**Subject: ceiling-hung infrared dryer for our spray booths**

Hello,

We make spray booths and sell them through dealers to car body shops. Their painters lose time wheeling floor-standing dryers round a freshly painted car. We want an infrared paint dryer on overhead rails that one painter can push to the repair, aim by hand and leave there. We expect to sell 150 a year, at a middle price: dearer than a floor stand, but easy to justify.

The booth is 7 m by 6 m inside. Its roof steel is 2,977 mm above the floor, uneven by up to 5 mm either way, with beams up to 2.4 m apart. The steel can carry 330 kg in all. Rails and travelling gear must leave 2.2 m of headroom.

We need at least 4.5 m of travel along the booth and 3.5 m across. Upright panels need the heat centred anywhere from 0.8 to 1.8 m high. Bonnets and roofs need it from above, with the heater's face up to 1.8 m high. One setting should cover 0.8 by 0.4 m, on curved panels too. A steady push of 60 N must be enough to move it, and nothing may drift afterwards. People will hang on the handles, so allow for 200 N.

The heater is rated at 12 kW. The booth supplies 400 V, three phases and earth without neutral, through a 25 A breaker, and only after purging. Booth air reaches 40 °C. Leave no cable on the floor and no trailing loops along the rails to drop dirt on wet paint. It should watch the panel's temperature itself. Lamps must be changeable from the front with hand tools. EN 60204-1 applies.

We cut, fold, weld, machine and coat metal in-house, and have regular suppliers for castings, forgings, extrusions, mouldings, rubber, springs, electronics and wiring.

Regards,
Product manager, booth equipment

**Design reasoning**

## What the painter's hands and the roof must bear

Nothing needs a motor, but every joint must move easily and then stay. The estimated mass is 290 kg. About 184 kg of that travels along the runways, and 85 kg, carriage included, rolls along the bridge.

The worst case is 200 N on a cassette's outer handle with the arm stretched out. The arm's own weight puts about 260 N m on the swivel. With its cassette swung forwards, the handle adds 200 × 1.73 = 346 N m, so I design for 610 N m.

## Choosing the layout

| Question | Option | Result at the brief's limits |
|---|---|---|
| Height | Telescopic mast | The lamp centre must be 0.63 to 1.63 m below the swivel. That takes at least three sections, and gives no sideways reach. |
| | **Fixed column and boom** | 1,180 mm at ±35° gives 1.35 m of height. |
| Boom | Single link | Tips the head by up to 35°, so each height change needs re-aiming. |
| | **Parallelogram** | Keeps the head upright. |
| Balance | Counterweight | 321 N m at 0.4 m needs 82 kg. The total of 372 kg is over the roof's limit. |
| | **Gas springs** | Two springs, under the boom. |
| Heater | One flat panel | Its ends stand off from a curved wing. |
| | **Two cassettes** | Each swings 45° either way. |
| Rail power | Cable festoon | Loops hang over wet paint. |
| | **Enclosed conductors** | They lie inside the rails. |

## One rail section, twice

Runways and bridge share an 80 × 115 mm aluminium extrusion. Wheels run inside it, on both sides of a 20 mm slot in the underside. Ledges above them stop a wheel from lifting, which the 610 N m would otherwise cause. The ledges also carry the conductors. Four ports take the end screws.

The runways are 6.0 m long and 5.34 m apart. Only the near one guides the bridge. The far trolleys float 5 mm each way. A 20 K rise takes 5,344 × 0.000023 × 20 = 2.5 mm of that, so the runways must hang parallel within the other 2.5 mm.

With the carriage at its end stop, the worst trolley carries 1.43/2 + 0.56/0.408 = 2.1 kN, or just over 1 kN a wheel. The 40 mm acetal wheels run quietly on ball bearings, but may flatten where they stand. Their creep at 40 °C has to be worked out; if it is too great, they need a harder material.

At 0.5 m/s the moving parts hold ½ × 184 × 0.5² = 23 J, which a single 30 J buffer can stop.

Hangers slide along the rail to suit the roof beams. Shims from 0 to 12 mm level the runways. At a rolling drag of 0.015 the bridge stays put on slopes up to 15 mm a metre, so the rails should need no brake; a test must confirm it.

## Swivel and dog-leg column

Two 32008 taper roller bearings have load centres about 72 mm apart, so each sees 610/0.072 = 8.5 kN. The 40 mm spindle seat reaches 97 MPa, without the notch effect of its sharp shoulder; that needs a fatigue sum, and probably a radius. A slotted floating ring allows one full turn and saves the cable from winding up.

The column is two 8 × 106 mm plates. It slants back to put the boom pivot 132 mm behind the swivel, which shortens the overhang. In-plane bending is greatest in the lower leg, 293 mm behind the swivel. With about 760 N hanging below, it is 610 + 760 × 0.293 = 833 N m, or 28 MPa. The main cable runs between the plates.

An extruded upright at the foot holds the boom's pins in front and the switchgear behind. The console plate is its door.

## Balancing and holding the head

Head and boom need 321 N m when level and 263 N m at either end. At the upper stop the springs give 2 × 1,500 × 0.087 = 261 N m. Their force rises as they shorten while their lever changes from 87 through 101 to 76 mm, so they follow the load closely.

The boom is a 60 × 40 × 3 mm tube. At the spring lugs it sees (206 + 200) × 0.70 = 284 N m, or 40 MPa.

| Joint | Has to resist | Estimated hold |
|---|---|---|
| Swivel | 2.3 N m at 0.5° out of level | 10 N m, sprung friction cap |
| Lift | about 6 N m left over, plus 321 × 20/293 = 22 N m at 40 °C | 50 N m, sprung brake, seals and bushes |
| Pan | nothing while upright | 7 N m, friction washers |
| Tilt | 29 N m | 40 N m with lever open, 110 shut |
| Swing | 20 N m, face down | 90 N m with lever tight |

A hard pull overcomes the lift brake, so the stop pin takes it: 200 × 1.18 × cos 35°/0.065 = 3.0 kN.

## Lamps, air and wiring

Each cassette has four 1.5 kW lamps in gilded troughs round its edge. The middle is left for a pyrometer, ranger and aiming laser.

Without a neutral, the lamps connect between phases. Four 3 kW channels draw 7.5 A each, and the busiest phase carries √(7.5² + 15² + 7.5 × 15) = 19.8 A. The conductors are rated at 40 A.

A fan sends about 0.020 m³/s past each cassette's lamps. At a 33 K rise that removes 0.8 kW. A shroud stops most of the air from escaping through the sensor opening.

Power crosses both rails by double collectors, loops round the swivel and enters the upright. One hybrid cable runs along the boom to each cassette. The stop button and four thermal cut-outs are in series with the contactor's coil.

## Making 150 a year

Moulds would not pay at this volume. Extrusion dies do, because one section replaces several folded and joined pieces. Most of the rest is laser-cut.

| Pieces | Material | Process |
|---|---|---|
| Rails, upright, cassette shells, reflectors | 6063-T6 | Extruded, sawn, drilled or milled |
| Column plates, knuckle | S355 | Laser-cut, bent, welded |
| Carriage, trucks | S235 | Laser-cut, bent; carriage also welded |
| Trolleys, tie rod | S235 | Laser-cut, welded |
| Boom tube | S235 | Sawn, drilled, welded |
| Spindle, axles, pivot pins, pan pin | C45 | Turned, ground |
| Crossbar | C45 | Bright bar, milled |
| Swivel housing, collar | 6061-T6 | Turned |
| Pan arm | 6061-T6 | Milled |
| Boom covers, panels, console | 5052-H32 | Laser-cut, bent |
| Face plates, guards | 304 | Laser-cut, brushed; face plates also bent |
| Wheels | Acetal | Turned |

Bearings, gas springs, conductors, lamps, fans, switchgear, bow handles and levers are bought.

## Building and servicing it

1. Build and wire the cassettes.
2. Slide the carriage into the bridge beams and close them with the trucks.
3. Hang and level the runways, roll the bridge in and fit the end caps.
4. Assemble column, upright and boom. Fit the gas springs at their free length, with the boom at its upper stop.
5. Hang the arm with its brake screw turned down solid, which locks the lift. Add head and cassettes, then set the frictions.

For a lamp change, two corner covers come off with one screw each. The guard and lamp then come out forwards.

## Check against the brief

| Target | Verdict |
|---|---|
| Travel 4.5 × 3.5 m | Met: 5.31 × 4.40 m |
| Booth 7 × 6 m | Met: rails and feed take about 6.1 × 5.4 m |
| Headroom 2.2 m | Met under rails and carriage: about 2.46 m. Missed beside the column, where the swivel's cable loop hangs to 2.06 m. Before release, that cable must lie in a flat coil round the swivel, above 2.2 m; its length and bends over the full turn have to be worked out. |
| Roof ±5 mm, beams to 2.4 m apart | Height met: shims give ±6 mm. Hangers slide to suit the beams, but the rails' sag and end overhang are to be tested at 2.4 m spacing. |
| Roof load 330 kg | Not shown: 290 kg is an estimate, or 310 kg with the 200 N pull. The worm gear and stronger springs below must fit into the last 20 kg, or other parts must be lightened. Weigh it before release. |
| Heat centre 0.8 to 1.8 m | Met: 0.69 to 2.04 m |
| Face down at 1.8 m | Met: up to 2.07 m |
| Field 0.8 × 0.4 m | Met over the windows: 0.92 × 0.46 m. Evenness to be tested. |
| Push under 60 N | Along the rails, to be tested; 184 × 9.81 × 0.015 = 27 N expected. Missed at the tilt: its 40 N m takes about 180 N at the top handle, 0.22 m from the axis. Before release, a self-locking worm gear, with a handwheel that turns with under 60 N, must replace the friction clamp. It will make tilting slower and the head heavier, so stronger gas springs are needed. Missed at the lift in 40 °C air too: (50 + 28)/1.18 = 66 N. Its brake must be set softer, yet still hold the 28 N m. |
| No drift, 200 N on a handle | To be tested |
| 12 kW on 25 A | Running current met: 19.8 A. The cold lamps' surge is to be tested; it needs a D-curve breaker, which the buyer has yet to confirm. |
| No floor cable or rail loops | Met |
| Panel temperature watched | Sensor fitted; control to be tested |
| 40 °C air | To be tested, above all in the closed switchgear cell |
| Lamps from the front | Met |
| EN 60204-1 | To be tested |
| Middle price | Not costed: pieces, dies and hours must be priced for 150 a year |

The model doesn't have these changes yet: it still shows the hanging cable loop at the swivel, the friction clamp at the tilt, the stiffer lift brake and the weaker gas springs.

There are four weak spots:

- The column reaches down to about 1.05 m, and the cable loop under it to 0.95 m, so it must go round a car's ends, not over its roof. This stays open: the room there has to be worked out, and the buyer asked whether painters can work so.
- With the cassettes facing down, the boom between them leaves only about 10° of pan. The swivel has to do the turning; whether that suits bonnets and roofs is also a question for the buyer.
- The inner windows of the two cassettes are 238 mm apart, which may leave a cooler stripe. If it does, the hinges must bring them closer, which leaves still less pan with the cassettes facing down.
- The open column will spring when the arm is pushed sideways against its stop. The 28 MPa leaves out this twist, which must be calculated before release; plates across the column may be needed.

design.py (build123d, millimetres) builds the pieces and their assembly, and ends with product, the parts list, where each made piece names the folder of its shop programs. Its other words: bodies: what moves as one, the first standing still; joins: how the copies of a body hold; joints: a tree, each at 0 in the pose drawn; stops: copies that meet at the end of a range; loops: pins that close a linkage; followers: pushed along until they touch; cables: drawn only; order: each copy with the way it comes from, and how far; show: about six seconds of the product at work; stands: false if it is held, hung or bolted down; mounted: what a wall, door or bench holds; pushed: stays until it is moved on; yearly: how many are made in a year; spec: the ratings, loads, sizes and flows of such a product; drives: what moves each axis; tools: tool points with their payload. Part 1 of 4:

FILE: design.py
"""Overhead-rail infrared paint dryer: bridge, carriage, swivel, dog-leg column, balanced boom and two lamp cassettes, all placed by hand."""

import math
from functools import cache

from build123d import *


# ---- Pose
ARM_TURN = -120  # the boom's heading, from the runways
DROOP = 17.5  # the boom, below level
PAN = 73  # the head, from straight ahead
SWINGS = (17, -43)  # left and right cassette, from flat

# ---- Ranges, from the neutral places
SWIVEL_RANGE, LIFT_RANGE, PAN_RANGE, SWING_RANGE = 180, 35, 90, 45
TILT_UP, TILT_DOWN = 20, 90

# ---- Cut edges that lie open to the hand are brushed off by so much, on plate and on sheet under 2 mm
EDGE_BREAK, FINE_BREAK = 0.3, 0.2
SMALL_HOLE = 16  # holes up to this size, for screws and pins, are only deburred

# ---- Rails: one enclosed-track section for runways and bridge, measured from its underside; links stand at their heights above the booth's floor
RAIL_W, RAIL_H, RAIL_WALL, RAIL_FLOOR, RAIL_SLOT = 80, 115, 3.5, 6, 20
LEDGE_Y, LEDGE_Z, LEDGE_H = 22, 47, 15  # the ledges keep the wheels from lifting and carry the conductor
RAIL_WEB_Z = 66.5
PORT_Y, PORT_ZS, PORT_D, PORT_DEPTH = 30, (54.5, 104), 6.8, 24  # screw ports, tapped M8
NUT_SLOT_W, NUT_ROOM_W, NUT_ROOM_ZS = 10, 20.4, (100, 110)  # slot for 10 mm T-nuts
LIP_T, LIP_GAP, LIP_RIB_Y = 2, 12, 31  # black finger guards on the live rails
GROWTH = 14  # lips and conductors are so much shorter than their rail, and are bonded only at its feed end: PVC outgrows it by 12 in 40 K
RUNWAY_X, RUNWAY_Z = -1300, 2600
RUNWAY_L = 6000  # the longest length that is sawn in one piece
BEAM_L, BEAM_X, BEAM_Y, BEAM_Z = 5150, 280, 1430, 2562
CAP_T, BUFFER_D, BUFFER_L, BUFFER_Z, STRIKER = 6, 36, 50, 26, (40, 36)  # two buffers take the 45 J of the bridge at 0.7 m/s
FEED_Z, FEED_HOLE, FEED_ROOM, FEED_D = 55.5, 20, 25, 12  # the cable's way to a conductor's end
RAIL_EARTH = (26, 36)  # earth screw inside a live rail's end
HANGER_XS, HANGER_H, HANGER_W, HANGER_WALL = (-4150, -1820, -450, 1550), 244, 60, 3
FOOT_L, FOOT_W, FOOT_T, FOOT_PITCH, FOOT_SHIFT = 140, 76, 6, 104, 12  # the hangers' plates, slotted to set the span
FOOT_RISE, HANGER_STUD, FLANGE_NUT_H = 6, 45, 8  # two studs clamp each foot onto the rail over shims from 0 to 12, which are picked to level the runway
HANGER_SHIM, HANGER_SHIM_SLOT = 50, 13  # slotted, so that it slides in round its stud

# ---- Trolleys
TROLLEY_T, TROLLEY_NOSE, TROLLEY_TOP, TROLLEY_NECK, TROLLEY_DROP = 10, 85, 30, 52, 56
TROLLEY_BOLT_X, TROLLEY_BOLT_Z = 36, -43
WHEEL_D, WHEEL_W, WHEEL_LAP, WHEEL_SEAT = 40, 16, 4, 25.92  # round a 6000 bearing
WHEEL_GROOVE, WHEEL_GROOVE_W = 27.2, 1.3  # DIN 472
AXLE_D, AXLE_SHOULDER, AXLE_Z = 14, 17, RAIL_FLOOR + WHEEL_D / 2
JOURNAL_D, JOURNAL_L, BEARING_W, CLIP_AT, CLIP_D, CLIP_W = 10.01, 11, 8, 8.05, 9.6, 1.1  # k5 seat, groove to DIN 471
GUIDE_X, GUIDE_Z, GUIDE_D, NOSE_Z = 70, 0.5, 19, 6.5  # only the near runway guides the bridge: the far trolleys float 5 each way in their slot
COLLECTOR_XS, COLLECTOR_THREAD, BRUSH_XS, BRUSH_YS, BRUSH_Z, BRUSH_W, GROOVE_W = (-72, -38), 10, (-88, -55), (-15, -5, 5, 15), 59, 3.6, 6.8
TAIL_X, TAIL_Y, TAIL_Z = -100, 7, -18  # where a collector's cable leaves it, under the rail
PRESS, DOWEL_PRESS = 0.03, 0.02  # ground pins are so much over size, and the holes for m6 dowels so much under

# ---- Bridge trucks
TRUCK_T, TRUCK_HALF, TRUCK_Z, TRUCK_WEB, TRUCK_LIP = 6, 325, 2531, 189, 51
TRUCK_REACH, TRUCK_TROLLEY_X = 97, 204
RUNWAY_YS = [BEAM_Y + s * (BEAM_L / 2 + TRUCK_REACH) for s in (-1, 1)]

# ---- Carriage and swivel; heights count from the carriage's underside
CARRIAGE_Z, CARRIAGE_T, CARRIAGE_BEND = 2468, 6, 8
CARRIAGE_TROLLEY_Y, CARRIAGE_WAIST, CARRIAGE_NOTCH = 235, 125, 195
LEG_X, LEG_YS, LEG_TIP, LEG_H = BEAM_X - TROLLEY_T / 2, (65, 180), 322, 88
COUNTER_Y, COUNTER_Z, COUNTER_D, COUNTER_STAND = 301, BEAM_Z - CARRIAGE_Z - WHEEL_D / 2 - 0.2, 12, 6
RIB_Y, RIB_H = 100, 42
HOUSING_D, HOUSING_H, HOUSING_SPIGOT, HOUSING_BORE = 86, 80, 80, 62
FLANGE_D, FLANGE_T, FLANGE_CIRCLE, FLANGE_SCREWS = 140, 10, 118, 6
TAPER_BORE, TAPER_D, TAPER_W, TAPER_CUP = 40, 68, 19, 14.5  # 32008
CONE_SEAT, CUP_SEAT, SPINDLE_NECK = 40.02, 67.96, 46.05  # m5, N7 and a press fit
CONE_SLIDE, SPINDLE_WAIST = 39.98, 39  # g6 for the upper cone, which sets the preload, and a relief between the seats
COLLAR_D, COLLAR_H, COLLAR_GAP = 135, 35, 5
SPINDLE_D, SPINDLE_HEAD, SPINDLE_HEAD_H, SPINDLE_PILOT, SPINDLE_THREAD = 46, 54, 8, 30, 24
LOCK_NUT_H, RELIEF_D, RELIEF_ZS = 9, 37.5, (HOUSING_H - 2, HOUSING_H + 1)  # KM8 nuts, and their thread's relief
DRAG_RING, DRAG_LID, DRAG_PIN_R, DRAG_THREAD, DRAG_DISCS = (70, 84), (106, 112), 14, 20, 6  # a sprung cap turns with the spindle and rubs on the housing's top
RING_D, RING_T, RING_PIN, RING_RADII = 134, 4, 12, (36, 55)  # floating stop, for a full turn
JUNCTION_X, JUNCTION_SIZE, JUNCTION_HOLES, JUNCTION_INLET, JUNCTION_OUTLET = 135, (60, 80, 100), 50, (10, 33), 70

# ---- Column: x forward from the swivel, z above the floor
COLUMN_TOP = CARRIAGE_Z - COLLAR_GAP - COLLAR_H
COLUMN_T, COLUMN_W, COLUMN_GAP, COLUMN_SLANT = 8, 106, 100, 38
COLUMN_KNEE, COLUMN_BACK, COLUMN_JOG = 2225, -346, (1610, 1515)
TOP_T, TOP_SCREWS = 10, (64, 56)
SPACER_D, SPACER_PLACES, SPACER_THREAD = 40, ((-10, 2213), (-163, 2011), (-297, 1775)), 25

# ---- Upright: x forward and z up along it, from the boom's pivot
PIVOT_X, PIVOT_Z, LEAN = -132, 1493, 8
UPRIGHT_W, UPRIGHT_WALL, UPRIGHT_FRONT, UPRIGHT_BACK = 80, 4, 25, -203
UPRIGHT_TOP, UPRIGHT_END, UPRIGHT_SLOT, SLOT_DEPTH, LID_T = 23, -417, -280, 11, 3
FRONT_R, SLOT_R = 10, 8
UPRIGHT_WEB, UPRIGHT_PORTS = -119, [(x, y) for x in (-80, -178) for y in (-33, 33)]
HATCH_W, HATCH_ZS, HATCH_R, BACK_R, BACK_RIB = 56, (-403, 9), 7, 4, (8, 7)  # the back is open over the switchgear, and the console plate is its door
GASKET_T, GASKET_GAP = 2, 1.7  # free and squeezed
FOOT_X, FOOT_ZS, FOOT_FRONT, FOOT_SPACER_D = -108, (-106, -232, -358), -84, 20
GRAB_X, GRAB_Z, GRAB_PITCH, GRAB_OUT, GRAB_D, GRAB_WALL, GRAB_END, GRAB_FLOOR = -135, -232, 330, 54, 22, 2, 42, 14.5
PANEL_W, PANEL_ZS, PANEL_T = 190, (-420, -60), 3
PANEL_SCREWS = [(y, z) for y in (-33, 33) for z in (10, -76, -305, -400)]
CONSOLE_W, CONSOLE_TOP, CONSOLE_FACE, CONSOLE_TILT, CONSOLE_WALL = 170, -96, 160, 30, 2
CONSOLE_SCREWS, CONSOLE_FLANGE = [(y, z) for y in (-74, 74) for z in (-165, -255)], 17
SCREEN_AT, SCREEN_SIZE, SCREEN_HOLES, STOP_AT = (95, 19), (70, 104), (80, 104), (100, -58)  # down the face, across it
BOARD_SIZE, BOARD_HOLES, BOARD_Z, BOARD_STAND, STAND_SHANK, BOARD_T = (110, 70), (100, 60), -228, 8, 4.2, 1.6
PLUGS = {"supply": (-37, -27), "coil": (-27, -27), "relay": (-15, -27), "left": (4, -27), "right": (28, -27), "panel": (30, 8), "stop": (-38, 8)}
PLUG_HS, STOP_PLUG_PITCH = {**dict.fromkeys(PLUGS, 7), "supply": 11, "stop": 6}, 2  # JST XH sockets, but VH for the supply and PH for the stop button, so that no two-pole lead fits another's
WIRE_HOLE_Z, WIRE_HOLE, WIRE_BORE, OPERATOR_HOLE = -180, 20, 12, 22.4  # IEC 60947-5-1, 22 mm
GEAR_W, GEAR_T, GEAR_ZS, GEAR_SCREWS = 62, 6, (-405, 15), ((10, -84), (10, -195))  # equipment plate and heat spreader; a key reaches its screws under the boom
SWITCH_Z, CONTACTOR_Z, RELAY_Z, FUSE_Z, SUPPLY_Z, RELAY_HOLES, SUPPLY_HOLES, DIN_HOLES = -335, -243, -168, -105, -32, 47.6, 68, 40
SWITCH_SIZE, CONTACTOR_SIZE, FUSE_SIZE = (36, 68, 40, 54), (54, 85, 50, 68), (49, 60, 45, 73)  # width, length, and heights of shoulder and nose over the plate
GEAR_EARTHS, BOND_AT = ((18, -388), (-20, -66), (20, -66)), (22, 8)  # earth screws for supply and door, for each cassette, and for the boom
TOP_GLANDS, DUCT_AT, INLET_X, LOOP_X = [(-180, y) for y in (-15, 15)], (-62, -23), -158, 2

# ---- Boom: x along it from its pivot
BOOM_L, BOOM_W, BOOM_H, BOOM_WALL, BOOM_END = 1180, 60, 40, 3, 22
LINK_GAP, TIE_H, TIE_T, TIE_EYE, PLATE_T = 147, 25, 8, 40, 6
PIN_D, PIN_PLAY, PIN_THREAD, BUSH_D, BUSH_FLANGE, BOSS_D = 16, 0.05, 18, 18, 1, 24.9
FORK_GAP = UPRIGHT_W - 2 * UPRIGHT_WALL
SHIM_T, END_PLAY = 1, 0.4  # shims from 0.2 to 1.8 are picked for each fork, and leave its boss that play
BOSS_L, PIN_L = FORK_GAP - 2 * (BUSH_FLANGE + SHIM_T + END_PLAY), UPRIGHT_W - END_PLAY  # the screws draw a fork onto its pin
FOOT_SPACER_L = FORK_GAP - 0.1  # faced to suit each batch of extrusion
STOP_R, STOP_BACK, STOP_D, SECTOR_RIM, SECTOR_TAIL = 65, 15, 16, 19, 200  # the lift's stop
BRAKE_D, BRAKE_PLAY, BRAKE_PIN_END, BRAKE_THREAD, BRAKE_WEB, BRAKE_DISCS = 25, 0.1, 23, 16, (24, 28), 8  # the stop pin and its sleeve float in the upright, and pinch the sector
SPANNER_D, SPANNER_PITCH, SPANNER_DEPTH = 4.2, 15, 5  # a face spanner with 4 mm pins holds the stop pin while its screw is set
SOFT_DISC_H, HARD_DISC_H = 0.95, 1.16  # disc springs 20 x 10.2 as pressed: 0.8 thick and single, and half of a nested pair 1.1 thick
EYE_D, EYE_GROOVE, SLEEVE_BORE, ANCHOR_THREAD = 12, 11.5, 12.2, 14  # the gas springs' pins, groove to DIN 471
ANCHOR, LUG_X, LUG_Z, GAS_Y, EYE_W = 101, 480, -58, 20, 12
GAS_D, GAS_BODY, GAS_OPEN, GAS_STROKE, GAS_ROD, GAS_PISTON = 28, 330, 527, 130, 14, 12
COVER_T, COVER_HALF, COVER_TOP, COVER_CHAMFER, COVER_EAR = 2, 46, 44, 16, 25
CREASE, SKIRT, SKIRT_ANGLE = ((325, -140), (1075, -122)), 50, 20
COVER_SCREWS, COVER_SCREW_Y, COVER_THREAD = (120, 590, 1060), 20, 10

TIE_XS, BUMPER_XS, BUMPER_ZS, BUMPER_T = (250, 1020), (810, 1065), (-110, 10), 3  # cable ties, and rubber pads where a cassette can meet the cover
MAIN_D, HYBRID_D, LANE_Y = 16, 14, 7.5  # the supply cable and the cassettes' cables
BOOM_EARTHS, STUD_L = [(x, 22) for x in (70, BOOM_L - 90)], 12  # weld studs

# ---- Head, behind the cassettes
KNUCKLE_T, KNUCKLE_WEB, KNUCKLE_RIM, KNUCKLE_BROW = 4, 45, 22, 0  # its front is cut down, clear of the cables
CLIP_X, CLIP_Z, CLIP_REACH, CLIP_RING, KNUCKLE_EARTH = 38, -60, 17, 10, -14  # the cables' clips, on the knuckle's sides, and its earth stud
PAN_X, PAN_BLOCK, PAN_BLOCK_H, PAN_BORE, PAN_PIN, PAN_SEAT, PAN_HEAD, PAN_THREAD = 73, (45, 40), 60, 23, 20, 20.04, 26, 30
ARM_L, ARM_W, ARM_H, ARM_NOSE, ARM_SLIT, CLAMP_X = 115, 40, 55, 42, 2, 30
LINER_D, LEVER_Y, TILT_SCREW_Y, TILT_DISCS = 39, 9, -8.5, 8  # the clamp's bronze liner, its lever from above and its sprung screw from below
TILT_Z, FRICTION_T, PAN_FLANGE = -41, 2, 1.5
BAR_D, BAR_BORE, BAR_FLATS, BAR_SHOULDER, BAR_HALF, SWING_Y, SWING_PIN = 35, 35.08, 18, 28, 80, 46, 10
STOP_PIN, TILT_PIN_Y, TILT_STOP_R = 6, 23.2, 27
SWING_SCREW, SWING_CLAMP_R, LEVER_PARK = 10, 23, 30  # the clamp's screw runs in the ears' slots, and is the stop too
NUT_PLATE_T, SWING_PIN_L = 8, 50
HINGE_BACK, HINGE_OUT, HINGE_Z, HINGE_SIZE, HINGE_SCREWS = 58, 44, 90, (50, 160), (-68, -38, 38, 68)
EAR_R, EAR_FRONT, EAR_TAB = 15, 30, 20
STAY_Y, STAY_DEPTHS, STAY_PAD = 180, (20, 10), 24  # the ears reach behind the cassette to its outer edge

# ---- Cassette: x forward from its face, y across, z up
CASE_W, CASE_H, CASE_DEPTH, CASE_WAIST, CASE_RIM, CASE_ROUND = 400, 530, 96, 85, 4, 50
SIDE_T, SHELL_T, FACE_T, BACK_T, BRACKET_T = 4, 2.5, 1, 1.5, 1.5
INNER_W, SHELL_END = CASE_W - 2 * SIDE_T, 170
SHELL_PORTS = ((-17, 258.7), (-78, 247), (-76, 176.3))
WINDOW_L, WINDOW_W, LAMP_Y, LAMP_Z = 294, 42, 150, 211
TROUGH_LIP, TROUGH_WALL, TROUGH_STRAIGHT, TROUGH_PORT = 28, 1.8, 17, (-34, 19)
LAMP_X, LAMP_D, LAMP_L = -27, 10, 327  # R7s, 327 mm between contacts
LAMP_GAP, CONTACT_TRAVEL = 14, 4  # a lamp's ends pass through gaps under the corner covers, into holders that are open to the front
AIR_D, AIR_PITCH, AIR_HOLES = 9, 13, 22  # the cooling air leaves by a row of holes behind each lamp
MESH_W, MESH_CELLS, MESH_PITCH, MESH_WIRE = 41.4, (4, 26), (10, 11.3), 1.2
MESH_EAR = 8  # a guard's ends lie under the corner covers
CORNER_COVER, CORNER_SCREW, RIM_SCREW_YS, RIM_SCREW_Z = (180, 240), (165, 185), (-150, 0, 150), 253
CORNER_STUD, FACE_EARTH = (172, 227), (85, -100)  # weld studs behind the face
PILOT = 2.8  # for ST3.5 tapping screws
FACE_FLANGE, FACE_SCREWS = 16, [(-10, z) for z in (-130, 130)]
BACK_FLANGE, BACK_SCREWS = 18, [(-73, z) for z in (-135, 0, 135)]
OPENING, DISC_D, DISC_BRIDGE = (118, 110), 98, 20
LASER_AT, SIGNAL_AT, PYRO_AT, RANGER_AT = (0, 28), (-24, 9), (-24, -13), (24, -15)
HANDLE_PITCH, HANDLE_H, HANDLE_X, SIDE_HANDLE_X = 180, 50, -36, -45
WELL_W, WELL_X, FAN_Z, FAN_HOLES, FAN_T = 132, -62, 103, 105, 25  # the back's air well
POD_SIZE, POD_HOLES, STAND_L, POD_SPACER = 84, 70, 35, 3  # sensor board
SHROUD_SIZE, BLEED_D, BLEED_HOLES, POD_INLET = (134, 126), 10, [(y, 48) for y in (-20, 0, 20)], (0, -52)
BOX_Z, BOX_SIZE, BOX_HOLES, BOX_T, BOX_DEPTH = -108, (126, 110), (96, 80), 1.5, 30  # connection box
ELBOW_DROP, ELBOW_H, ELBOW_L = 28, 16, 38  # its gland turns the cable down along the cassette's back
TERMINAL_HOLES, CUTOUT_AT, CUTOUT_HOLES, EARTH_AT = 62, (-25, 103), 24, (25, -80)

X, Y, Z = Vector(1, 0, 0), Vector(0, 1, 0), Vector(0, 0, 1)
UP, DOWN = (Align.CENTER, Align.CENTER, Align.MIN), (Align.CENTER, Align.CENTER, Align.MAX)
BOTH = (-1, 1)
CUT = Mode.SUBTRACT


def polar(radius, angle):
    return radius * math.cos(math.radians(angle)), radius * math.sin(math.radians(angle))


FLANGE_HOLES = [polar(FLANGE_CIRCLE / 2, (k + 0.5) * 360 / FLANGE_SCREWS) for k in range(FLANGE_SCREWS)]


def grid(a, b):
    return [(s * a / 2, t * b / 2) for s in BOTH for t in BOTH]


def fourfold(place):
    """A place and its three mirror images."""
    return grid(2 * place[0], 2 * place[1])


def at(x, y, z, way=Z, across=None):
    """A place whose z points along way."""
    return Location(Plane((x, y, z), x_dir=across, z_dir=way))


def outline(points):
    """A face through corners (x, y) or (x, y, radius)."""
    if sum(a[0] * b[1] - a[1] * b[0] for a, b in zip(points, points[1:] + points[:1])) < 0:
        points = points[::-1]
    corners = []
    for before, here, after in zip(points[-1:] + points[:-1], points, points[1:] + points[:1]):
        corner = Vector(here[:2])
        back, on = (Vector(before[:2]) - corner).normalized(), (Vector(after[:2]) - corner).normalized()
        radius, half = here[2] if len(here) > 2 else 0, math.radians(back.get_angle(on)) / 2
        reach = radius / math.tan(half)
        corners.append((corner + back * reach, corner + (back + on).normalized() * (radius / math.sin(half) - radius), corner + on * reach) if radius else (corner,))
    edges = []
    for this, following in zip(corners, corners[1:] + corners[:1]):
        if len(this) == 3:
            edges.append(Edge.make_three_point_arc(*this))
        if (following[0] - this[-1]).length > 1e-6:
            edges.append(Edge.make_line(this[-1], following[0]))
    return Face(Wire(edges))


def folded(points, thickness, radius):
    """The section of a bent sheet: one face runs through the points, the metal lies to their left, and radius (or a point's third number) is the inside radius."""
    ways = [(Vector(b[:2]) - Vector(a[:2])).normalized() for a, b in zip(points, points[1:])]
    near, far = [], []
    for point, a, b in zip(points, ways[:1] + ways, ways + ways[-1:]):
        inside, turn = point[2] if len(point) > 2 else radius, a.cross(b).Z
        other = Vector(point[:2]) + Z.cross(a + b) * (thickness / (1 + a.dot(b)))
        radii = (0, 0) if abs(turn) < 1e-9 else (inside + thickness, inside) if turn > 0 else (inside, inside + thickness)
        near.append((*point[:2], radii[0]))
        far.append((other.X, other.Y, radii[1]))
    return outline(near + far[::-1])


def mirrored(points):
    """A half outline, closed by its image in x = 0."""
    return points + [(-p[0], *p[1:]) for p in points[::-1] if p[0]]


def arc_slot(radius, middle, half, width):
    """A curved slot in which a pin of that width goes half degrees each way from middle."""
    def point(r, angle):
        return Vector(polar(r, angle))

    def end(s):
        return point(radius, middle + s * half) + point(width / 2, middle + s * (half + 90))

    out, inner = radius + width / 2, radius - width / 2
    return Face(Wire([
        Edge.make_three_point_arc(point(out, middle - half), point(out, middle), point(out, middle + half)),
        Edge.make_three_point_arc(point(out, middle + half), end(1), point(inner, middle + half)),
        Edge.make_three_point_arc(point(inner, middle + half), point(inner, middle), point(inner, middle - half)),
        Edge.make_three_point_arc(point(inner, middle - half), end(-1), point(out, middle - half))]))


def stop_slot(radius, middle, half, pin):
    """A curved slot with 0.2 of play a side, whose ends meet the pin at half degrees each way."""
    return arc_slot(radius, middle, half - math.degrees(0.2 / radius), pin + 0.4)


def turned(profile):
    """A round piece from its (radius, z) corners."""
    with BuildPart() as part:
        with BuildSketch(Plane.XZ):
            add(outline(profile))
        revolve(axis=Axis.Z)
    return part.part


def ring(bore, outside, height, z=0):
    return turned([(bore / 2, z), (outside / 2, z), (outside / 2, z + height), (bore / 2, z + height)])


def bore(diameter, places, depth, way=Z):
    """Cuts holes into the piece in hand: from each place against way, with a flat end."""
    for place in places:
        add(Solid.make_cylinder(diameter / 2, depth, Plane(place, z_dir=-way)), mode=CUT)


def break_edges(sheet, thickness, size):
    """Chamfers the outline and cut-outs of the sheet piece in hand on both faces, but not its small holes. Size 0 leaves it as the laser cuts it."""
    if size:
        normals = {}
        for face in sheet.faces():
            for edge in face.edges():
                normals.setdefault(edge, []).append(face.normal_at(edge @ 0.5))
        square = [edge for edge, ways in normals.items() if abs(ways[0].dot(ways[-1])) < 0.5]
        chamfer([edge for edge in square if (edge.radius > SMALL_HOLE / 2 if edge.is_closed else abs(edge.length - thickness) > 0.05)], size)


# ---- Standard parts


@cache
def make_cap_screw(d, length):
    head, key = {5: (8.5, 4), 6: (10, 5), 8: (13, 6), 10: (16, 8)}[d]
    with BuildPart() as part:
        add(turned([(0, -length), (d / 2 - 0.6, -length), (d / 2, 0.6 - length), (d / 2, 0), (head / 2, 0), (head / 2, 0.9 * d), (head / 2 - 0.09 * d, d), (0, d)]))
        with BuildSketch(Plane.XY.offset(d)):
            RegularPolygon(key / 2, 6, major_radius=False)
        extrude(amount=-0.55 * d, mode=CUT)
    return part.part


@cache
def make_button_screw(d, length):
    head, key = {4: (7.6, 2.5), 5: (9.5, 3), 6: (10.5, 4), 8: (14, 5), 10: (17.5, 6)}[d]
    with BuildPart() as part:
        add(turned([(0, -length), (d / 2 - 0.5, -length), (d / 2, 0.5 - length), (d / 2, 0), (head / 2, 0), (head / 2, 0.28 * d, 0.3 * d), (0.38 * d, 0.55 * d), (0, 0.55 * d)]))
        with BuildSketch(Plane.XY.offset(0.55 * d)):
            RegularPolygon(key / 2, 6, major_radius=False)
        extrude(amount=-0.33 * d, mode=CUT)
    return part.part


@cache
def make_pan_screw(d, length, pointed=False):
    head, height = {2.9: (5.5, 2.4), 3: (5.6, 2.4), 3.5: (6.6, 2.9), 4: (8, 3.1), 4.2: (8, 3.5)}[d]
    tip, cone = (0.1 * d, 0.8 * d) if pointed else (0.38 * d, 0.12 * d)
    with BuildPart() as part:
        add(turned([(0, -length), (tip, -length), (d / 2, cone - length), (d / 2, 0), (head / 2, 0), (head / 2, height, 0.5 * height), (0, height)]))
        with BuildSketch(Plane.XY.offset(height)):
            Rectangle(0.55 * head, 0.14 * head)
            Rectangle(0.14 * head, 0.55 * head)
        extrude(amount=-0.55 * height, mode=CUT)
    return part.part


def make_tapping_screw(d, length):
    return make_pan_screw(d, length, True)


@cache
def make_nut(d, across, height, collar=0):
    with BuildPart() as part:
        with BuildSketch():
            RegularPolygon(across / 2, 6, major_radius=False)
        extrude(amount=height)
        if collar:
            Cylinder(0.45 * across, height + collar, align=UP)
        Hole(d / 2)
    return part.part


@cache
def make_flange_nut(d):
    across, flange, height = {4: (7, 10, 4.6), 8: (13, 17.9, FLANGE_NUT_H)}[d]
    with BuildPart() as part:
        add(make_nut(d, across, height))
        add(ring(d, flange, d / 6))
    return part.part


def make_weld_stud():
    return turned([(0, 0), (2.75, 0), (2.75, 0.8), (2, 0.8), (2, STUD_L - 0.4), (1.6, STUD_L), (0, STUD_L)])


def make_hanger_stud():
    return turned([(0, -HANGER_STUD), (3.4, -HANGER_STUD), (4, 0.6 - HANGER_STUD), (4, 0), (0, 0)])


def make_hanger_shim():
    with BuildPart() as part:
        with BuildSketch():
            RectangleRounded(HANGER_SHIM, HANGER_SHIM, 3)
            SlotCenterPoint((-HANGER_SHIM / 2, 0), (0, 0), HANGER_SHIM_SLOT, mode=CUT)
        extrude(amount=FOOT_RISE)
    return part.part


@cache
def make_dowel(d, length):
    lead = d / 10
    return turned([(0, 0), (d / 2 - lead, 0), (d / 2, lead), (d / 2, length - lead), (d / 2 - lead, length), (0, length)])


@cache
def make_circlip(groove):
    with BuildPart() as part:
        with BuildSketch():
            Circle(groove / 2 + 2.2)
            Circle(groove / 2, mode=CUT)
            Rectangle(groove, 1.6, align=(Align.MIN, Align.CENTER), mode=CUT)
        extrude(amount=1)
    return part.part


def make_wheel_clip():
    with BuildPart() as part:
        with BuildSketch():
            Circle(WHEEL_GROOVE / 2)
            Circle(WHEEL_GROOVE / 2 - 2.6, mode=CUT)
            Rectangle(WHEEL_GROOVE, 6, align=(Align.MIN, Align.CENTER), mode=CUT)
        extrude(amount=-1.2)
    return part.part


@cache
def make_clinch_nut(d):
    shank, body, height = {4: (5.4, 7.9, 2), 6: (8.7, 11, 4)}[d]
    return turned([(d / 2, -0.9), (shank / 2, -0.9), (shank / 2, 0), (body / 2, 0), (body / 2, height), (d / 2, height)])


@cache
def make_bush(inside, outside, length, flange, flange_t):
    return turned([(inside / 2, flange_t), (flange / 2, flange_t), (flange / 2, 0), (outside / 2, 0), (outside / 2, flange_t - length + 0.5), (outside / 2 - 0.3, flange_t - length), (inside / 2, flange_t - length)])


@cache
def make_gland(d, cable):
    with BuildPart() as part:
        with BuildSketch():
            RegularPolygon((d + 4) / 2, 6, major_radius=False)
        extrude(amount=5)
        add(turned([(0, -10), (d / 2, -10), (d / 2, 8), (d / 2 + 2, 8), (d / 2 + 2, 25, 4), (0, 25)]))
        Hole(cable / 2 + 0.1)
    return part.part


def make_elbow_gland():
    """Its thread points to -z, and the cable leaves toward +x."""
    with BuildPart() as part:
        with BuildSketch():
            RegularPolygon(12, 6, major_radius=False)
        extrude(amount=5)
        add(turned([(0, -10), (10, -10), (10, 5), (11, 5), (11, ELBOW_H + 12, 6), (0, ELBOW_H + 12)]))
        add(at(0, 0, ELBOW_H, X) * turned([(0, 0), (10, 0), (10, 20), (12, 20), (12, ELBOW_L, 4), (0, ELBOW_L)]))
        bore(HYBRID_D + 1, [(0, 0, -10)], ELBOW_H + 18, -Z)
        bore(HYBRID_D + 0.2, [(ELBOW_L, 0, ELBOW_H)], ELBOW_L, X)
    return part.part


@cache
def make_grommet(hole, cable, wall):
    """Pushed in from +z; the small lip snaps out behind the wall."""
    r = hole / 2
    return turned([(cable / 2, -3), (r - 0.3, -3), (r + 0.7, 0), (r, 0), (r, wall), (r + 2.5, wall), (r + 2.5, wall + 2, 1), (cable / 2, wall + 2)])


def make_slot_nut():
    low, high = NUT_ROOM_ZS
    with BuildPart() as part:
        Box(22, NUT_ROOM_W - 0.8, high - low - 1, align=DOWN)
        Box(22, NUT_SLOT_W - 0.4, 3, align=UP)
        Hole(4)
    return part.part


def make_buffer():
    return turned([(0, -CAP_T), (4, -CAP_T), (4, 0), (BUFFER_D / 2, 0), (BUFFER_D / 2, BUFFER_L, 5), (0, BUFFER_L)])


def make_taper_cone():
    return turned([(TAPER_BORE / 2, 0), (28, 0), (28, 3), (31.4, 4.5), (28.4, TAPER_W - 1), (24, TAPER_W - 1), (24, TAPER_W), (TAPER_BORE / 2, TAPER_W)])


def make_taper_cup():
    return turned([(31.5, TAPER_W - TAPER_CUP), (TAPER_D / 2, TAPER_W - TAPER_CUP), (TAPER_D / 2, TAPER_W, 1), (28.5, TAPER_W), (28.5, TAPER_W - 1)])


def make_lock_nut():
    with BuildPart() as part:
        add(turned([(20, 0), (25, 0), (29, 2.5), (29, LOCK_NUT_H), (20, LOCK_NUT_H)]))
        with PolarLocations(29, 4):
            Box(5, 6, LOCK_NUT_H, align=UP, mode=CUT)
    return part.part


@cache
def make_conductor(rail_length):
    """Four copper strips at the bottom of finger-safe grooves; its wings lie on the rail's ledges."""
    top, seat = RAIL_WEB_Z - 0.4, LEDGE_Z + LEDGE_H
    with BuildPart() as part:
        with BuildSketch(Plane.YZ.offset(0.2 - rail_length / 2)):
            add(outline(mirrored([(LEDGE_Y - 0.4, 53), (LEDGE_Y - 0.4, seat), (27, seat), (27, top)])))
            with Locations([(y, BRUSH_Z) for y in BRUSH_YS]):
                Rectangle(GROOVE_W, 10, align=(Align.CENTER, Align.MAX), mode=CUT)
        extrude(amount=rail_length - GROWTH)
        with Locations((-rail_length / 2, 0, FEED_Z)):
            Box(2 * FEED_ROOM, 34, 24, mode=CUT)
    return part.part


def make_collector():
    """Two brushes a pole. Its leads go down through the rail's slot in a flat neck, to a terminal housing."""
    top, back = TROLLEY_TOP + 14, TAIL_X - 13
    with BuildPart() as part:
        with Locations((back, 0, TROLLEY_TOP)):
            Box(COLLECTOR_XS[1] + 9 - back, 38, 14, align=(Align.MIN, Align.CENTER, Align.MIN))
        with Locations([(x, y, top) for x in BRUSH_XS for y in BRUSH_YS]):
            Box(22, BRUSH_W, BRUSH_Z - top, align=UP)
        with Locations((TAIL_X, 0, TAIL_Z)):
            Box(26, 7, TROLLEY_TOP - TAIL_Z, align=UP)
        with Locations((TAIL_X, TAIL_Y, TAIL_Z)):
            Box(26, 2 * TAIL_Y + 7, 13, align=UP)
        bore(4.5, [(x, 0, top) for x in COLLECTOR_XS], 14)
    return part.part


def make_junction_box():
    with BuildPart() as part:
        Box(*JUNCTION_SIZE, align=UP)
        fillet(part.edges().filter_by(Axis.X), 6)
        with Locations((0, 0, 5)):
            Box(*(size - 10 for size in JUNCTION_SIZE), align=UP, mode=CUT)
        bore(5, [(0, s * JUNCTION_HOLES / 2, 5) for s in BOTH], 5)
        bore(25, [(0, -JUNCTION_SIZE[1] / 2, JUNCTION_OUTLET)], 5, -Y)
        with Locations((0, 10, 5)):
            Box(30, 16, 80, align=UP)
        bore(FEED_HOLE, [(JUNCTION_SIZE[0] / 2, *JUNCTION_INLET)], 5, X)
    return part.part


def make_gas_cylinder():
    wall = GAS_BODY - 25
    with BuildPart() as part:
        with BuildSketch():
            add(outline([(10, 0), (10, 5), (24, 5), (24, GAS_D / 2, 3), (GAS_BODY, GAS_D / 2, 3), (GAS_BODY, GAS_ROD / 2 + 0.05), (wall, GAS_ROD / 2 + 0.05), (wall, 12),
                         (wall - GAS_STROKE - GAS_PISTON, 12), (wall - GAS_STROKE - GAS_PISTON, 0)]))
        revolve(axis=Axis.X)
        Cylinder(12, EYE_W, rotation=(90, 0, 0))
        bore(EYE_D + 0.1, [(0, EYE_W / 2, 0)], EYE_W, Y)
    return part.part


def make_gas_rod():
    neck = GAS_BODY - 25 - GAS_OPEN
    with BuildPart() as part:
        with BuildSketch():
            add(outline([(-10, 0), (-10, 5), (-24, 5), (-24, GAS_ROD / 2), (neck, GAS_ROD / 2), (neck, 11.95), (neck - GAS_PISTON, 11.95), (neck - GAS_PISTON, 0)]))
        revolve(axis=Axis.X)
        Cylinder(12, EYE_W, rotation=(90, 0, 0))
        bore(EYE_D + 0.1, [(0, EYE_W / 2, 0)], EYE_W, Y)
    return part.part


def make_grab_end():
    """The cast elbow of a tubular handle: it stands on z = 0 and takes the tube toward +x."""
    with BuildPart() as part:
        with BuildSketch(Plane.XZ):
            add(folded([(-12, 0), (-12, GRAB_OUT + 13), (GRAB_END, GRAB_OUT + 13)][::-1], 26, 16))
        extrude(amount=13, both=True)
        fillet([e for e in part.edges() if abs(abs(e.center().Y) - 13) < 0.01 and e.center().Z > 0.1 and e.center().X < GRAB_END - 0.1], 9)
        bore(GRAB_D + 0.2, [(GRAB_END, 0, GRAB_OUT)], 10, X)
        bore(6.6, [(0, 0, 80)], 80)
        bore(11, [(0, 0, 80)], 80 - GRAB_FLOOR)
    return part.part


def make_bow_handle():
    half = HANDLE_PITCH / 2
    with BuildPart() as part:
        with BuildSketch(Plane.XZ):
            with BuildLine():
                Polyline((half - 13, 32), (half - 13, 0), (half + 13, 0), (half + 13, 36))
                ThreePointArc((half + 13, 36), (0, HANDLE_H), (-half - 13, 36))
                Polyline((-half - 13, 36), (-half - 13, 0), (13 - half, 0), (13 - half, 32))
                ThreePointArc((13 - half, 32), (0, HANDLE_H - 9), (half - 13, 32))
            make_face()
        extrude(amount=12, both=True)
        fillet([e for e in part.edges() if abs(abs(e.center().Y) - 12) < 0.01 and e.center().Z > 0.1], 3)
        bore(6, [(s * half, 0, 0) for s in BOTH], 14, -Z)
    return part.part


@cache
def make_clamp_lever(d, length):
    with BuildPart() as part:
        add(turned([(0, -length), (d / 2, -length), (d / 2, 0), (8, 0), (8, 8), (9.5, 8), (9.5, 34, 3), (0, 34)]))
        with BuildSketch(Plane.XZ):
            add(outline([(0, 16), (-78, 46, 3), (-76, 54, 3), (0, 30)]))
        extrude(amount=5, both=True)
    return part.part


def make_din_rail():
    """IEC 60715 top-hat rail, 35 x 7.5, along y."""
    with BuildPart() as part:
        with BuildSketch(Plane.XZ):
            add(outline(mirrored([(13.5, 0), (13.5, 6.5), (17.5, 6.5), (17.5, 7.5), (12.5, 7.5), (12.5, 1)])))
        extrude(amount=28, both=True)
        bore(4.5, [(0, s * DIN_HOLES / 2, 1) for s in BOTH], 1)
    return part.part


def make_din_device(width, length, shoulder, nose):
    """A modular device, clipped on its rail; terminals in both shoulders."""
    with BuildPart() as part:
        with BuildSketch(Plane.XZ):
            add(outline(mirrored([(17.5, 7.5), (17.5, 3), (length / 2, 3), (length / 2, shoulder), (length / 2 - 14, shoulder), (length / 2 - 14, nose)])))
        extrude(amount=width / 2, both=True)
        bore(6, [(s * (length / 2 - 7), y, shoulder) for s in BOTH for y in (-width / 3, 0, width / 3)], 8)
    return part.part


def make_main_switch():
    """Its square shaft reaches the handle in the door."""
    with BuildPart() as part:
        add(make_din_device(*SWITCH_SIZE))
        with Locations((0, 0, SWITCH_SIZE[3])):
            Box(6, 6, 22, align=UP)
    return part.part


def make_switch_handle():
    with BuildPart() as part:
        with BuildSketch():
            RectangleRounded(48, 48, 5)
        extrude(amount=4)
        add(turned([(0, -12), (11, -12), (11, 4), (19, 4), (19, 12, 2), (0, 12)]))
        with BuildSketch(Plane.XY.offset(12)):
            SlotOverall(36, 11)
        extrude(amount=14)
        bore(9, [(0, 0, -12)], 12, -Z)
    return part.part


def make_power_supply():
    with BuildPart() as part:
        Box(SUPPLY_HOLES + 8, 20, 3, align=UP)
        Box(58, 50, 30, align=UP)
        bore(4.5, [(s * SUPPLY_HOLES / 2, 0, 3) for s in BOTH], 3)
    return part.part


def make_relay():
    with BuildPart() as part:
        Box(58, 45, 3, align=UP)
        Box(36, 45, 24, align=UP)
        with Locations([(x, y, 24) for x, y in grid(24, 28)]):
            Cylinder(4, 3, align=UP)
        bore(4.5, [(s * RELAY_HOLES / 2, 0, 3) for s in BOTH], 3)
    return part.part


def make_touch_panel():
    with BuildPart() as part:
        Box(SCREEN_HOLES[0] + 10, SCREEN_HOLES[1] + 12, 3, align=UP)
        Box(*SCREEN_SIZE, 10, align=DOWN)
        with Locations((0, 0, 3)):
            Box(54, 95, 0.5, align=DOWN, mode=CUT)
        bore(3.4, [(x, y, 3) for x, y in grid(*SCREEN_HOLES)], 3)
    return part.part


def make_stop_button():
    return turned([(0, -34), (10.5, -34), (10.5, -12), (11, -12), (11, 0), (14.5, 0), (14.5, 5), (9, 7), (9, 14), (15, 14), (15, 25, 6), (0, 25)])


def make_lamp():
    half, r = LAMP_L / 2, LAMP_D / 2
    return turned([(0, -half), (3.7, -half), (3.7, 8 - half), (r, 12 - half), (r, half - 12), (3.7, half - 8), (3.7, half), (0, half)])


def make_lamp_holder():
    """Open toward +x; its sprung contact stands in the slot's end."""
    (x, y), seat = TROUGH_PORT, (LAMP_L - WINDOW_L) / 2 - BRACKET_T
    with BuildPart() as part:
        with Locations((x + 3, 0, 0)):
            Box(18, 2 * y + 8, 5, align=UP)
        with Locations((LAMP_X - 2, 0, 0)):
            Box(22, 18, seat + CONTACT_TRAVEL + 5, align=UP)
        with BuildSketch():
            with Locations((LAMP_X + 10, 0)):
                SlotCenterToCenter(20, LAMP_D + 0.4)
        extrude(amount=seat + CONTACT_TRAVEL, mode=CUT)
        with Locations((LAMP_X, 0, seat)):
            Cylinder(2, CONTACT_TRAVEL, align=UP)
        bore(3.4, [(x, s * y, 5) for s in BOTH], 5)
    return part.part


def make_fan_frame():
    with BuildPart() as part:
        with BuildSketch():
            RectangleRounded(120, 120, 6)
            Circle(58, mode=CUT)
            with Locations(grid(FAN_HOLES, FAN_HOLES)):
                Circle(2.15, mode=CUT)
        extrude(amount=FAN_T)
        Cylinder(22, 3, align=UP)
        Box(117, 5, 3, align=UP)
        Box(5, 117, 3, align=UP)
        Cylinder(8, 18, align=UP)
    return part.part


def make_fan_rotor():
    with BuildPart() as part:
        with Locations((0, 0, 14)), PolarLocations(38, 7):
            Box(35, 22, 1.5, rotation=(40, 0, 0))
        add(turned([(8.05, 4), (22, 4), (22, 23.5, 3), (0, 23.5), (0, 18.1), (8.05, 18.1)]))
    return part.part


def make_fan_filter():
    with BuildPart() as part:
        with BuildSketch():
            RectangleRounded(124, 124, 6)
            with GridLocations(8, 1, 11, 1):
                Rectangle(6.5, 96, mode=CUT)
            with Locations(grid(FAN_HOLES, FAN_HOLES)):
                Circle(2.3, mode=CUT)
        extrude(amount=8)
    return part.part


def make_tube_plug():
    with BuildPart() as part:
        with BuildSketch():
            RectangleRounded(BOOM_W, BOOM_H, 2 * BOOM_WALL)
        extrude(amount=2)
        with BuildSketch():
            RectangleRounded(BOOM_W - 2 * BOOM_WALL, BOOM_H - 2 * BOOM_WALL, BOOM_WALL)
            RectangleRounded(BOOM_W - 4 * BOOM_WALL, BOOM_H - 4 * BOOM_WALL, 1, mode=CUT)
        extrude(amount=-8)
    return part.part


def make_cable_tie():
    """Round the boom's tube and both cables."""
    half, high, r = BOOM_W / 2, BOOM_H / 2, HYBRID_D / 2 + 0.5
    with BuildPart() as part:
        with BuildSketch(Plane.YZ):
            for grow, mode in ((1.5, Mode.ADD), (0, CUT)):
                add(outline(mirrored([(half + grow, -high - grow, 2 * BOOM_WALL + grow), (half + grow, high + 3 + grow / 2, 4 + grow), (LANE_Y + 6 + grow / 2, high + 2 * r + grow, 3 + grow)])), mode=mode)
        extrude(amount=3.8, both=True)
    return part.part


def make_cable_clip():
    """A rubber-lined P-clip: its tab lies on z = 0, round its screw, and the cable runs along y."""
    with BuildPart() as part:
        with BuildSketch(Plane.XZ):
            with Locations((-6, 0)):
                Rectangle(CLIP_REACH + 6, 1.6, align=(Align.MIN, Align.MIN))
            with Locations((CLIP_REACH, CLIP_RING)):
                Circle(CLIP_RING)
                Circle(HYBRID_D / 2 + 0.1, mode=CUT)
        extrude(amount=6, both=True)
        bore(5.3, [(0, 0, 1.6)], 1.6)
    return part.part


def make_cover_bumper():
    with BuildPart() as part:
        with BuildSketch(Plane.XZ):
            with Locations((sum(BUMPER_XS) / 2, sum(BUMPER_ZS) / 2)):
                RectangleRounded(BUMPER_XS[1] - BUMPER_XS[0], BUMPER_ZS[1] - BUMPER_ZS[0], 15)
        extrude(amount=BUMPER_T / 2, both=True)
    return part.part


def make_tilt_liner():
    """A wrapped bush, with its joint at the clamp's slit."""
    with BuildPart() as part:
        with BuildSketch(Plane.XZ):
            Circle(LINER_D / 2 - 0.02)
            Circle(BAR_BORE / 2, mode=CUT)
            Rectangle(LINER_D, 0.8, align=(Align.MIN, Align.CENTER), mode=CUT)
        extrude(amount=ARM_W / 2, both=True)
    return part.part


def make_terminal_block():
    with BuildPart() as part:
        Box(20, TERMINAL_HOLES + 12, 4, align=UP)
        Box(20, 50, 16, align=UP)
        bore(4, [(0, s * TERMINAL_HOLES / 2, 4) for s in BOTH], 4)
        bore(4, [(s * 5, y, 16) for s in BOTH for y in (-20, -12, 12, 20)], 5)
    return part.part


def make_cutout():
    with BuildPart() as part:
        with BuildSketch():
            SlotCenterToCenter(CUTOUT_HOLES, 8)
        extrude(amount=3)
        Cylinder(8, 12, align=UP)
        bore(3, [(s * CUTOUT_HOLES / 2, 0, 3) for s in BOTH], 3)
    return part.part


@cache
def make_sensor(d, height, eye):
    return turned([(0, 0), (d / 2, 0), (d / 2, height), (eye / 2, height), (eye / 2, height - 1), (0, height - 1)])


def make_signal_lamp():
    return turned([(0, 0), (4, 0), (4, 18, 3), (0, 18)])


# ---- Rails, trolleys and trucks


def lip_rib(play):
    """The dovetail that holds a slot lip, or its groove."""
    return [(LIP_RIB_Y - 2.2 - play, 0), (LIP_RIB_Y - 3.2 - play, 2.3 + play), (LIP_RIB_Y + 3.2 + play, 2.3 + play), (LIP_RIB_Y + 2.2 + play, 0)]


def rail_section():
    inside, ledge_top, roof = RAIL_W / 2 - RAIL_WALL, LEDGE_Z + LEDGE_H, RAIL_H - 4
    low, high = NUT_ROOM_ZS
    upper = PORT_ZS[1]
    with BuildSketch() as section:
        add(outline(mirrored([(RAIL_W / 2, 0, 3), (RAIL_W / 2, RAIL_H, 3)])))
        add(outline(mirrored([(RAIL_SLOT / 2, 0), (RAIL_SLOT / 2, RAIL_FLOOR), (inside, RAIL_FLOOR, 2), (inside, LEDGE_Z, 2), (LEDGE_Y, LEDGE_Z, 1), (LEDGE_Y, ledge_top, 1), (28, ledge_top), (28, RAIL_WEB_Z)])), mode=CUT)
        add(outline(mirrored([(32, RAIL_WEB_Z + RAIL_WALL, 2), (inside, RAIL_WEB_Z - 2, 1), (inside, upper - 7, 2), (PORT_Y - 7, upper - 7, 4), (PORT_Y - 7, roof, 2),
                              (NUT_ROOM_W / 2 + 3.5, roof, 2), (NUT_ROOM_W / 2 + 3.5, low - 3.5, 3)])), mode=CUT)
        add(outline(mirrored([(NUT_ROOM_W / 2, low), (NUT_ROOM_W / 2, high), (NUT_SLOT_W / 2, high), (NUT_SLOT_W / 2, RAIL_H)])), mode=CUT)
        for s in BOTH:
            add(outline([(s * y, z) for y, z in lip_rib(0.2)]), mode=CUT)
            with Locations([(s * PORT_Y, z) for z in PORT_ZS]):
                Circle(PORT_D / 2, mode=CUT)
            with Locations([(s * (PORT_Y - 5), z) for z in PORT_ZS]):
                Rectangle(10, 3.8, mode=CUT)
    return section.sketch


def make_rail(length):
    with BuildPart() as part:
        with BuildSketch(Plane.YZ):
            add(rail_section())
        extrude(amount=length / 2, both=True)
        for s in BOTH:
            bore(8, [(s * length / 2, t * PORT_Y, z) for t in BOTH for z in PORT_ZS], PORT_DEPTH, X * s)
    return part.part


def make_runway():
    return make_rail(RUNWAY_L)


def make_beam():
    return make_rail(BEAM_L)


def lip_section():
    return outline([(LIP_GAP / 2, -LIP_T), (LIP_GAP / 2, 0), *lip_rib(0), (RAIL_W / 2, 0), (RAIL_W / 2, -LIP_T)])


def make_lip(length):
    with BuildPart() as part:
        with BuildSketch(Plane.YZ):
            add(lip_section())
        extrude(amount=(length - GROWTH) / 2, both=True)
    return part.part


def make_runway_lip():
    return make_lip(RUNWAY_L)


def make_beam_lip():
    return make_lip(BEAM_L)


def make_end_cap():
    with BuildPart() as part:
        with BuildSketch(Plane.YZ):
            add(outline(mirrored([(RAIL_W / 2 + 2, -3, 4), (RAIL_W / 2 + 2, RAIL_H + 1, 4)])))
            with Locations([(s * PORT_Y, z) for s in BOTH for z in PORT_ZS]):
                Circle(4.5, mode=CUT)
            with Locations((0, FEED_Z)):
                Circle(FEED_HOLE / 2, mode=CUT)
            with Locations((0, BUFFER_Z)):
                Circle(4, mode=CUT)
            with Locations(RAIL_EARTH):
                Circle(2.5, mode=CUT)
        extrude(amount=CAP_T)
    return part.part


def make_hanger_post():
    with BuildPart() as part:
        with BuildSketch():
            RectangleRounded(HANGER_W, HANGER_W, 2 * HANGER_WALL)
            RectangleRounded(HANGER_W - 2 * HANGER_WALL, HANGER_W - 2 * HANGER_WALL, HANGER_WALL, mode=CUT)
        extrude(amount=HANGER_H)
    return part.part


def make_hanger_plate():
    with BuildPart() as part:
        with BuildSketch():
            RectangleRounded(FOOT_L, FOOT_W, 8)
            with Locations([(s * FOOT_PITCH / 2, 0) for s in BOTH]):
                SlotCenterToCenter(FOOT_SHIFT, 9, 90, mode=CUT)
            Circle(5, mode=CUT)  # vents the post
        extrude(amount=FOOT_T)
    return part.part


def make_trolley():
    with BuildPart() as part:
        with BuildSketch(Plane.XZ):
            add(outline(mirrored([(TROLLEY_NECK, -TROLLEY_DROP, 6), (TROLLEY_NECK, NOSE_Z, 5), (TROLLEY_NOSE, NOSE_Z, 2), (TROLLEY_NOSE, TROLLEY_TOP, 2), (26, TROLLEY_TOP, 5), (12, AXLE_Z + 17, 8)])))
            with Locations((0, AXLE_Z)):
                Circle(AXLE_D / 2, mode=CUT)
            with Locations([(s * TROLLEY_BOLT_X, TROLLEY_BOLT_Z) for s in BOTH]):
                Circle(4, mode=CUT)
        extrude(amount=TROLLEY_T / 2, both=True)
        bore(5, [(GUIDE_X, 0, TROLLEY_TOP)], TROLLEY_TOP - NOSE_Z)
        bore(4, [(x, 0, TROLLEY_TOP) for x in COLLECTOR_XS], COLLECTOR_THREAD)
    return part.part


def make_striker():
    """The face that meets a buffer; it sits on a trolley's outer nose."""
    with BuildPart() as part:
        with BuildSketch(Plane.YZ):
            RectangleRounded(*STRIKER, 5)
        extrude(amount=PLATE_T)
    return part.part


def journal(shoulder):
    """A bearing seat with its circlip groove, from a shoulder to the axis."""
    r, groove, end = JOURNAL_D / 2, shoulder + CLIP_AT, shoulder + JOURNAL_L
    return [(r, shoulder), (r, groove), (CLIP_D / 2, groove), (CLIP_D / 2, groove + CLIP_W), (r, groove + CLIP_W), (r, end - 0.5), (r - 0.5, end), (0, end)]


def make_axle():
    r = (AXLE_D + PRESS) / 2
    half = [(r, AXLE_SHOULDER - 0.5), (r - 0.5, AXLE_SHOULDER), *journal(AXLE_SHOULDER)]
    return turned([(x, -z) for x, z in half[::-1]] + half)


def make_counter_stud():
    r = (COUNTER_D + PRESS) / 2
    return turned([(0, -CARRIAGE_T), (r - 0.5, -CARRIAGE_T), (r, 0.5 - CARRIAGE_T), (r, 0), (AXLE_D / 2, 0), (AXLE_D / 2, COUNTER_STAND), *journal(COUNTER_STAND)])


def make_wheel():
    r, seat, groove, low, high = WHEEL_D / 2, WHEEL_SEAT / 2, WHEEL_GROOVE / 2, -WHEEL_LAP, WHEEL_W - WHEEL_LAP
    return turned([(seat + 0.5, low), (r - 1, low), (r, low + 1), (r, high - 1), (r - 1, high), (11, high), (11, BEARING_W), (seat, BEARING_W),
                   (seat, 0), (groove, 0), (groove, -WHEEL_GROOVE_W), (seat, -WHEEL_GROOVE_W), (seat, low + 0.5)])


TRUCK_EDGE = -TRUCK_REACH - TROLLEY_T / 2 - TRUCK_T

TRUCK_BOLTS = [(s * TRUCK_TROLLEY_X + t * TROLLEY_BOLT_X, TRUCK_EDGE, RUNWAY_Z + TROLLEY_BOLT_Z - TRUCK_Z) for s in BOTH for t in BOTH]


def make_truck(edge=EDGE_BREAK):
    rise = BEAM_Z - TRUCK_Z
    with BuildPart() as part:
        with BuildSketch(Plane.YZ):
            add(folded([(TRUCK_EDGE, TRUCK_LIP), (TRUCK_EDGE, 0), (0, 0), (0, TRUCK_WEB)], TRUCK_T, TRUCK_T))
        extrude(amount=TRUCK_HALF, both=True)
        fillet([e for e in part.edges().filter_by(Axis.Y) if e.center().Z > TRUCK_LIP - 1], 8)
        beams = [s * BEAM_X for s in BOTH]
        bore(9, [(x + s * PORT_Y, 0, rise + z) for x in beams for s in BOTH for z in PORT_ZS], TRUCK_T, Y)
        bore(FEED_HOLE, [(x, 0, rise + FEED_Z) for x in beams], TRUCK_T, Y)
        bore(8, [(x, 0, rise + BUFFER_Z) for x in beams], TRUCK_T, Y)
        bore(5, [(BEAM_X + RAIL_EARTH[0], 0, rise + RAIL_EARTH[1])], TRUCK_T, Y)
        bore(8.5, TRUCK_BOLTS, TRUCK_T, -Y)
        break_edges(part, TRUCK_T, edge)
    return part.part


# ---- Carriage and swivel


def make_carriage(edge=EDGE_BREAK):
    near, far = LEG_YS
    root, bolt_z = CARRIAGE_T + CARRIAGE_BEND, BEAM_Z + TROLLEY_BOLT_Z - CARRIAGE_Z
    flat = LEG_X - root
    with BuildPart() as part:
        with BuildSketch():
            half = [(flat, -far), (flat - 25, -far, 20), (70, -CARRIAGE_WAIST, 200)]
            side = [(flat, near), (CARRIAGE_NOTCH, near, 30), (CARRIAGE_NOTCH, -near, 30), (flat, -near)]
            add(outline(mirrored([(x, -y, *r) for x, y, *r in half[::-1]] + side + half)))
            Circle(HOUSING_SPIGOT / 2 + 0.15, mode=CUT)
            with Locations(FLANGE_HOLES):
                Circle(3, mode=CUT)
            with Locations((-RING_RADII[1], 0)):
                Circle((RING_PIN - DOWEL_PRESS) / 2, mode=CUT)
            with Locations([(JUNCTION_X, s * JUNCTION_HOLES / 2) for s in BOTH]):
                Circle(2.75, mode=CUT)
        extrude(amount=CARRIAGE_T)
        for s, t in grid(2, 2):
            with BuildSketch(Plane.XZ.offset(-t * near)):
                add(outline([(s * flat, 0), (s * LEG_X, 0, root), (s * LEG_X, root), (s * (LEG_X - CARRIAGE_T), root), (s * (LEG_X - CARRIAGE_T), CARRIAGE_T, CARRIAGE_BEND), (s * flat, CARRIAGE_T)]))
            extrude(amount=far - near, dir=Y * t)
            with BuildSketch(Plane.YZ.offset(s * LEG_X)):
                add(outline([(t * y, *rest) for y, *rest in [(near, root), (far, root), (far, root + 4), (far + 95, bolt_z - 17, 20), (LEG_TIP, COUNTER_Z - 10, 12), (LEG_TIP, LEG_H, 10), (near, LEG_H, 10)]]))
                with Locations([(t * CARRIAGE_TROLLEY_Y + u * TROLLEY_BOLT_X, bolt_z) for u in BOTH]):
                    Circle(4.5, mode=CUT)
            extrude(amount=CARRIAGE_T, dir=X * -s)
        bore(COUNTER_D, [(-LEG_X, t * COUNTER_Y, COUNTER_Z) for t in BOTH], CARRIAGE_T, -X)
        break_edges(part, CARRIAGE_T, edge)
    return part.part


def make_carriage_rib(edge=EDGE_BREAK):
    end, relief = LEG_X - CARRIAGE_T, CARRIAGE_BEND + 2
    with BuildPart() as part:
        with BuildSketch(Plane.XZ):
            add(outline(mirrored([(end - relief, 0), (end, relief), (end, RIB_H + 20), (end - 30, RIB_H + 20, 20), (end - 130, RIB_H - 12, 80), (60, RIB_H, 100)])))
        extrude(amount=CARRIAGE_T / 2, both=True)
        break_edges(part, CARRIAGE_T, edge)
    return part.part


def make_swivel_housing():
    seat, spigot, top = CUP_SEAT / 2, HOUSING_SPIGOT / 2, CARRIAGE_T + FLANGE_T
    with BuildPart() as part:
        add(turned([(seat + 0.5, 0), (spigot - 0.5, 0), (spigot, 0.5), (spigot, CARRIAGE_T), (FLANGE_D / 2, CARRIAGE_T), (FLANGE_D / 2, top - 1), (FLANGE_D / 2 - 1, top), (HOUSING_D / 2, top),
                    (HOUSING_D / 2, HOUSING_H - 1), (HOUSING_D / 2 - 1, HOUSING_H), (seat + 0.5, HOUSING_H), (seat, HOUSING_H - 0.5), (seat, HOUSING_H - TAPER_W), (HOUSING_BORE / 2, HOUSING_H - TAPER_W),
                    (HOUSING_BORE / 2, TAPER_W), (seat, TAPER_W), (seat, 0.5)]))
        with Locations(FLANGE_HOLES):
            Hole(3.3)
        with Locations((-RING_RADII[1], 0)):
            Hole((RING_PIN - DOWEL_PRESS) / 2)
    return part.part


SPINDLE_END, DRAG_PIN_L, DRAG_PIN_SEAT = HOUSING_H + SPINDLE_THREAD, 20, 12


def make_spindle():
    foot, seat, neck, slide, waist = -COLLAR_GAP - COLLAR_H, CONE_SEAT / 2, SPINDLE_NECK / 2, CONE_SLIDE / 2, SPINDLE_WAIST / 2
    head, end, upper, (low, high) = foot + SPINDLE_HEAD_H, SPINDLE_END, HOUSING_H - TAPER_W, RELIEF_ZS
    with BuildPart() as part:
        add(turned([(0, foot - 6), (SPINDLE_PILOT / 2 - 1, foot - 6), (SPINDLE_PILOT / 2, foot - 5), (SPINDLE_PILOT / 2, foot), (SPINDLE_HEAD / 2, foot), (SPINDLE_HEAD / 2, head), (neck, head), (neck, -0.5), (neck - 0.5, 0),
                    (seat, 0), (seat, TAPER_W), (waist, TAPER_W + 3), (waist, upper - 5), (slide, upper - 2), (slide, low), (RELIEF_D / 2, low), (RELIEF_D / 2, high),
                    (TAPER_BORE / 2, high), (TAPER_BORE / 2, end - 1.2), (TAPER_BORE / 2 - 1.2, end), (5, end), (5, end - DRAG_THREAD), (0, end - DRAG_THREAD)]))
        bore(STOP_PIN - DOWEL_PRESS, [(0, DRAG_PIN_R, end)], DRAG_PIN_SEAT + 1)
    return part.part


def make_drag_cap():
    """Covers the upper bearing; the spindle's pin turns it, and its rim rubs on the friction ring."""
    rim, (inside, outside), (under, top) = HOUSING_H + FRICTION_T, (d / 2 for d in DRAG_RING), DRAG_LID
    with BuildPart() as part:
        add(turned([(inside + 0.5, rim), (outside - 0.5, rim), (outside, rim + 0.5), (outside, top - 2), (outside - 2, top), (5.25, top), (5.25, under), (inside, under), (inside, rim + 0.5)]))
        bore(STOP_PIN + 0.1, [(0, DRAG_PIN_R, top)], top - under)
    return part.part
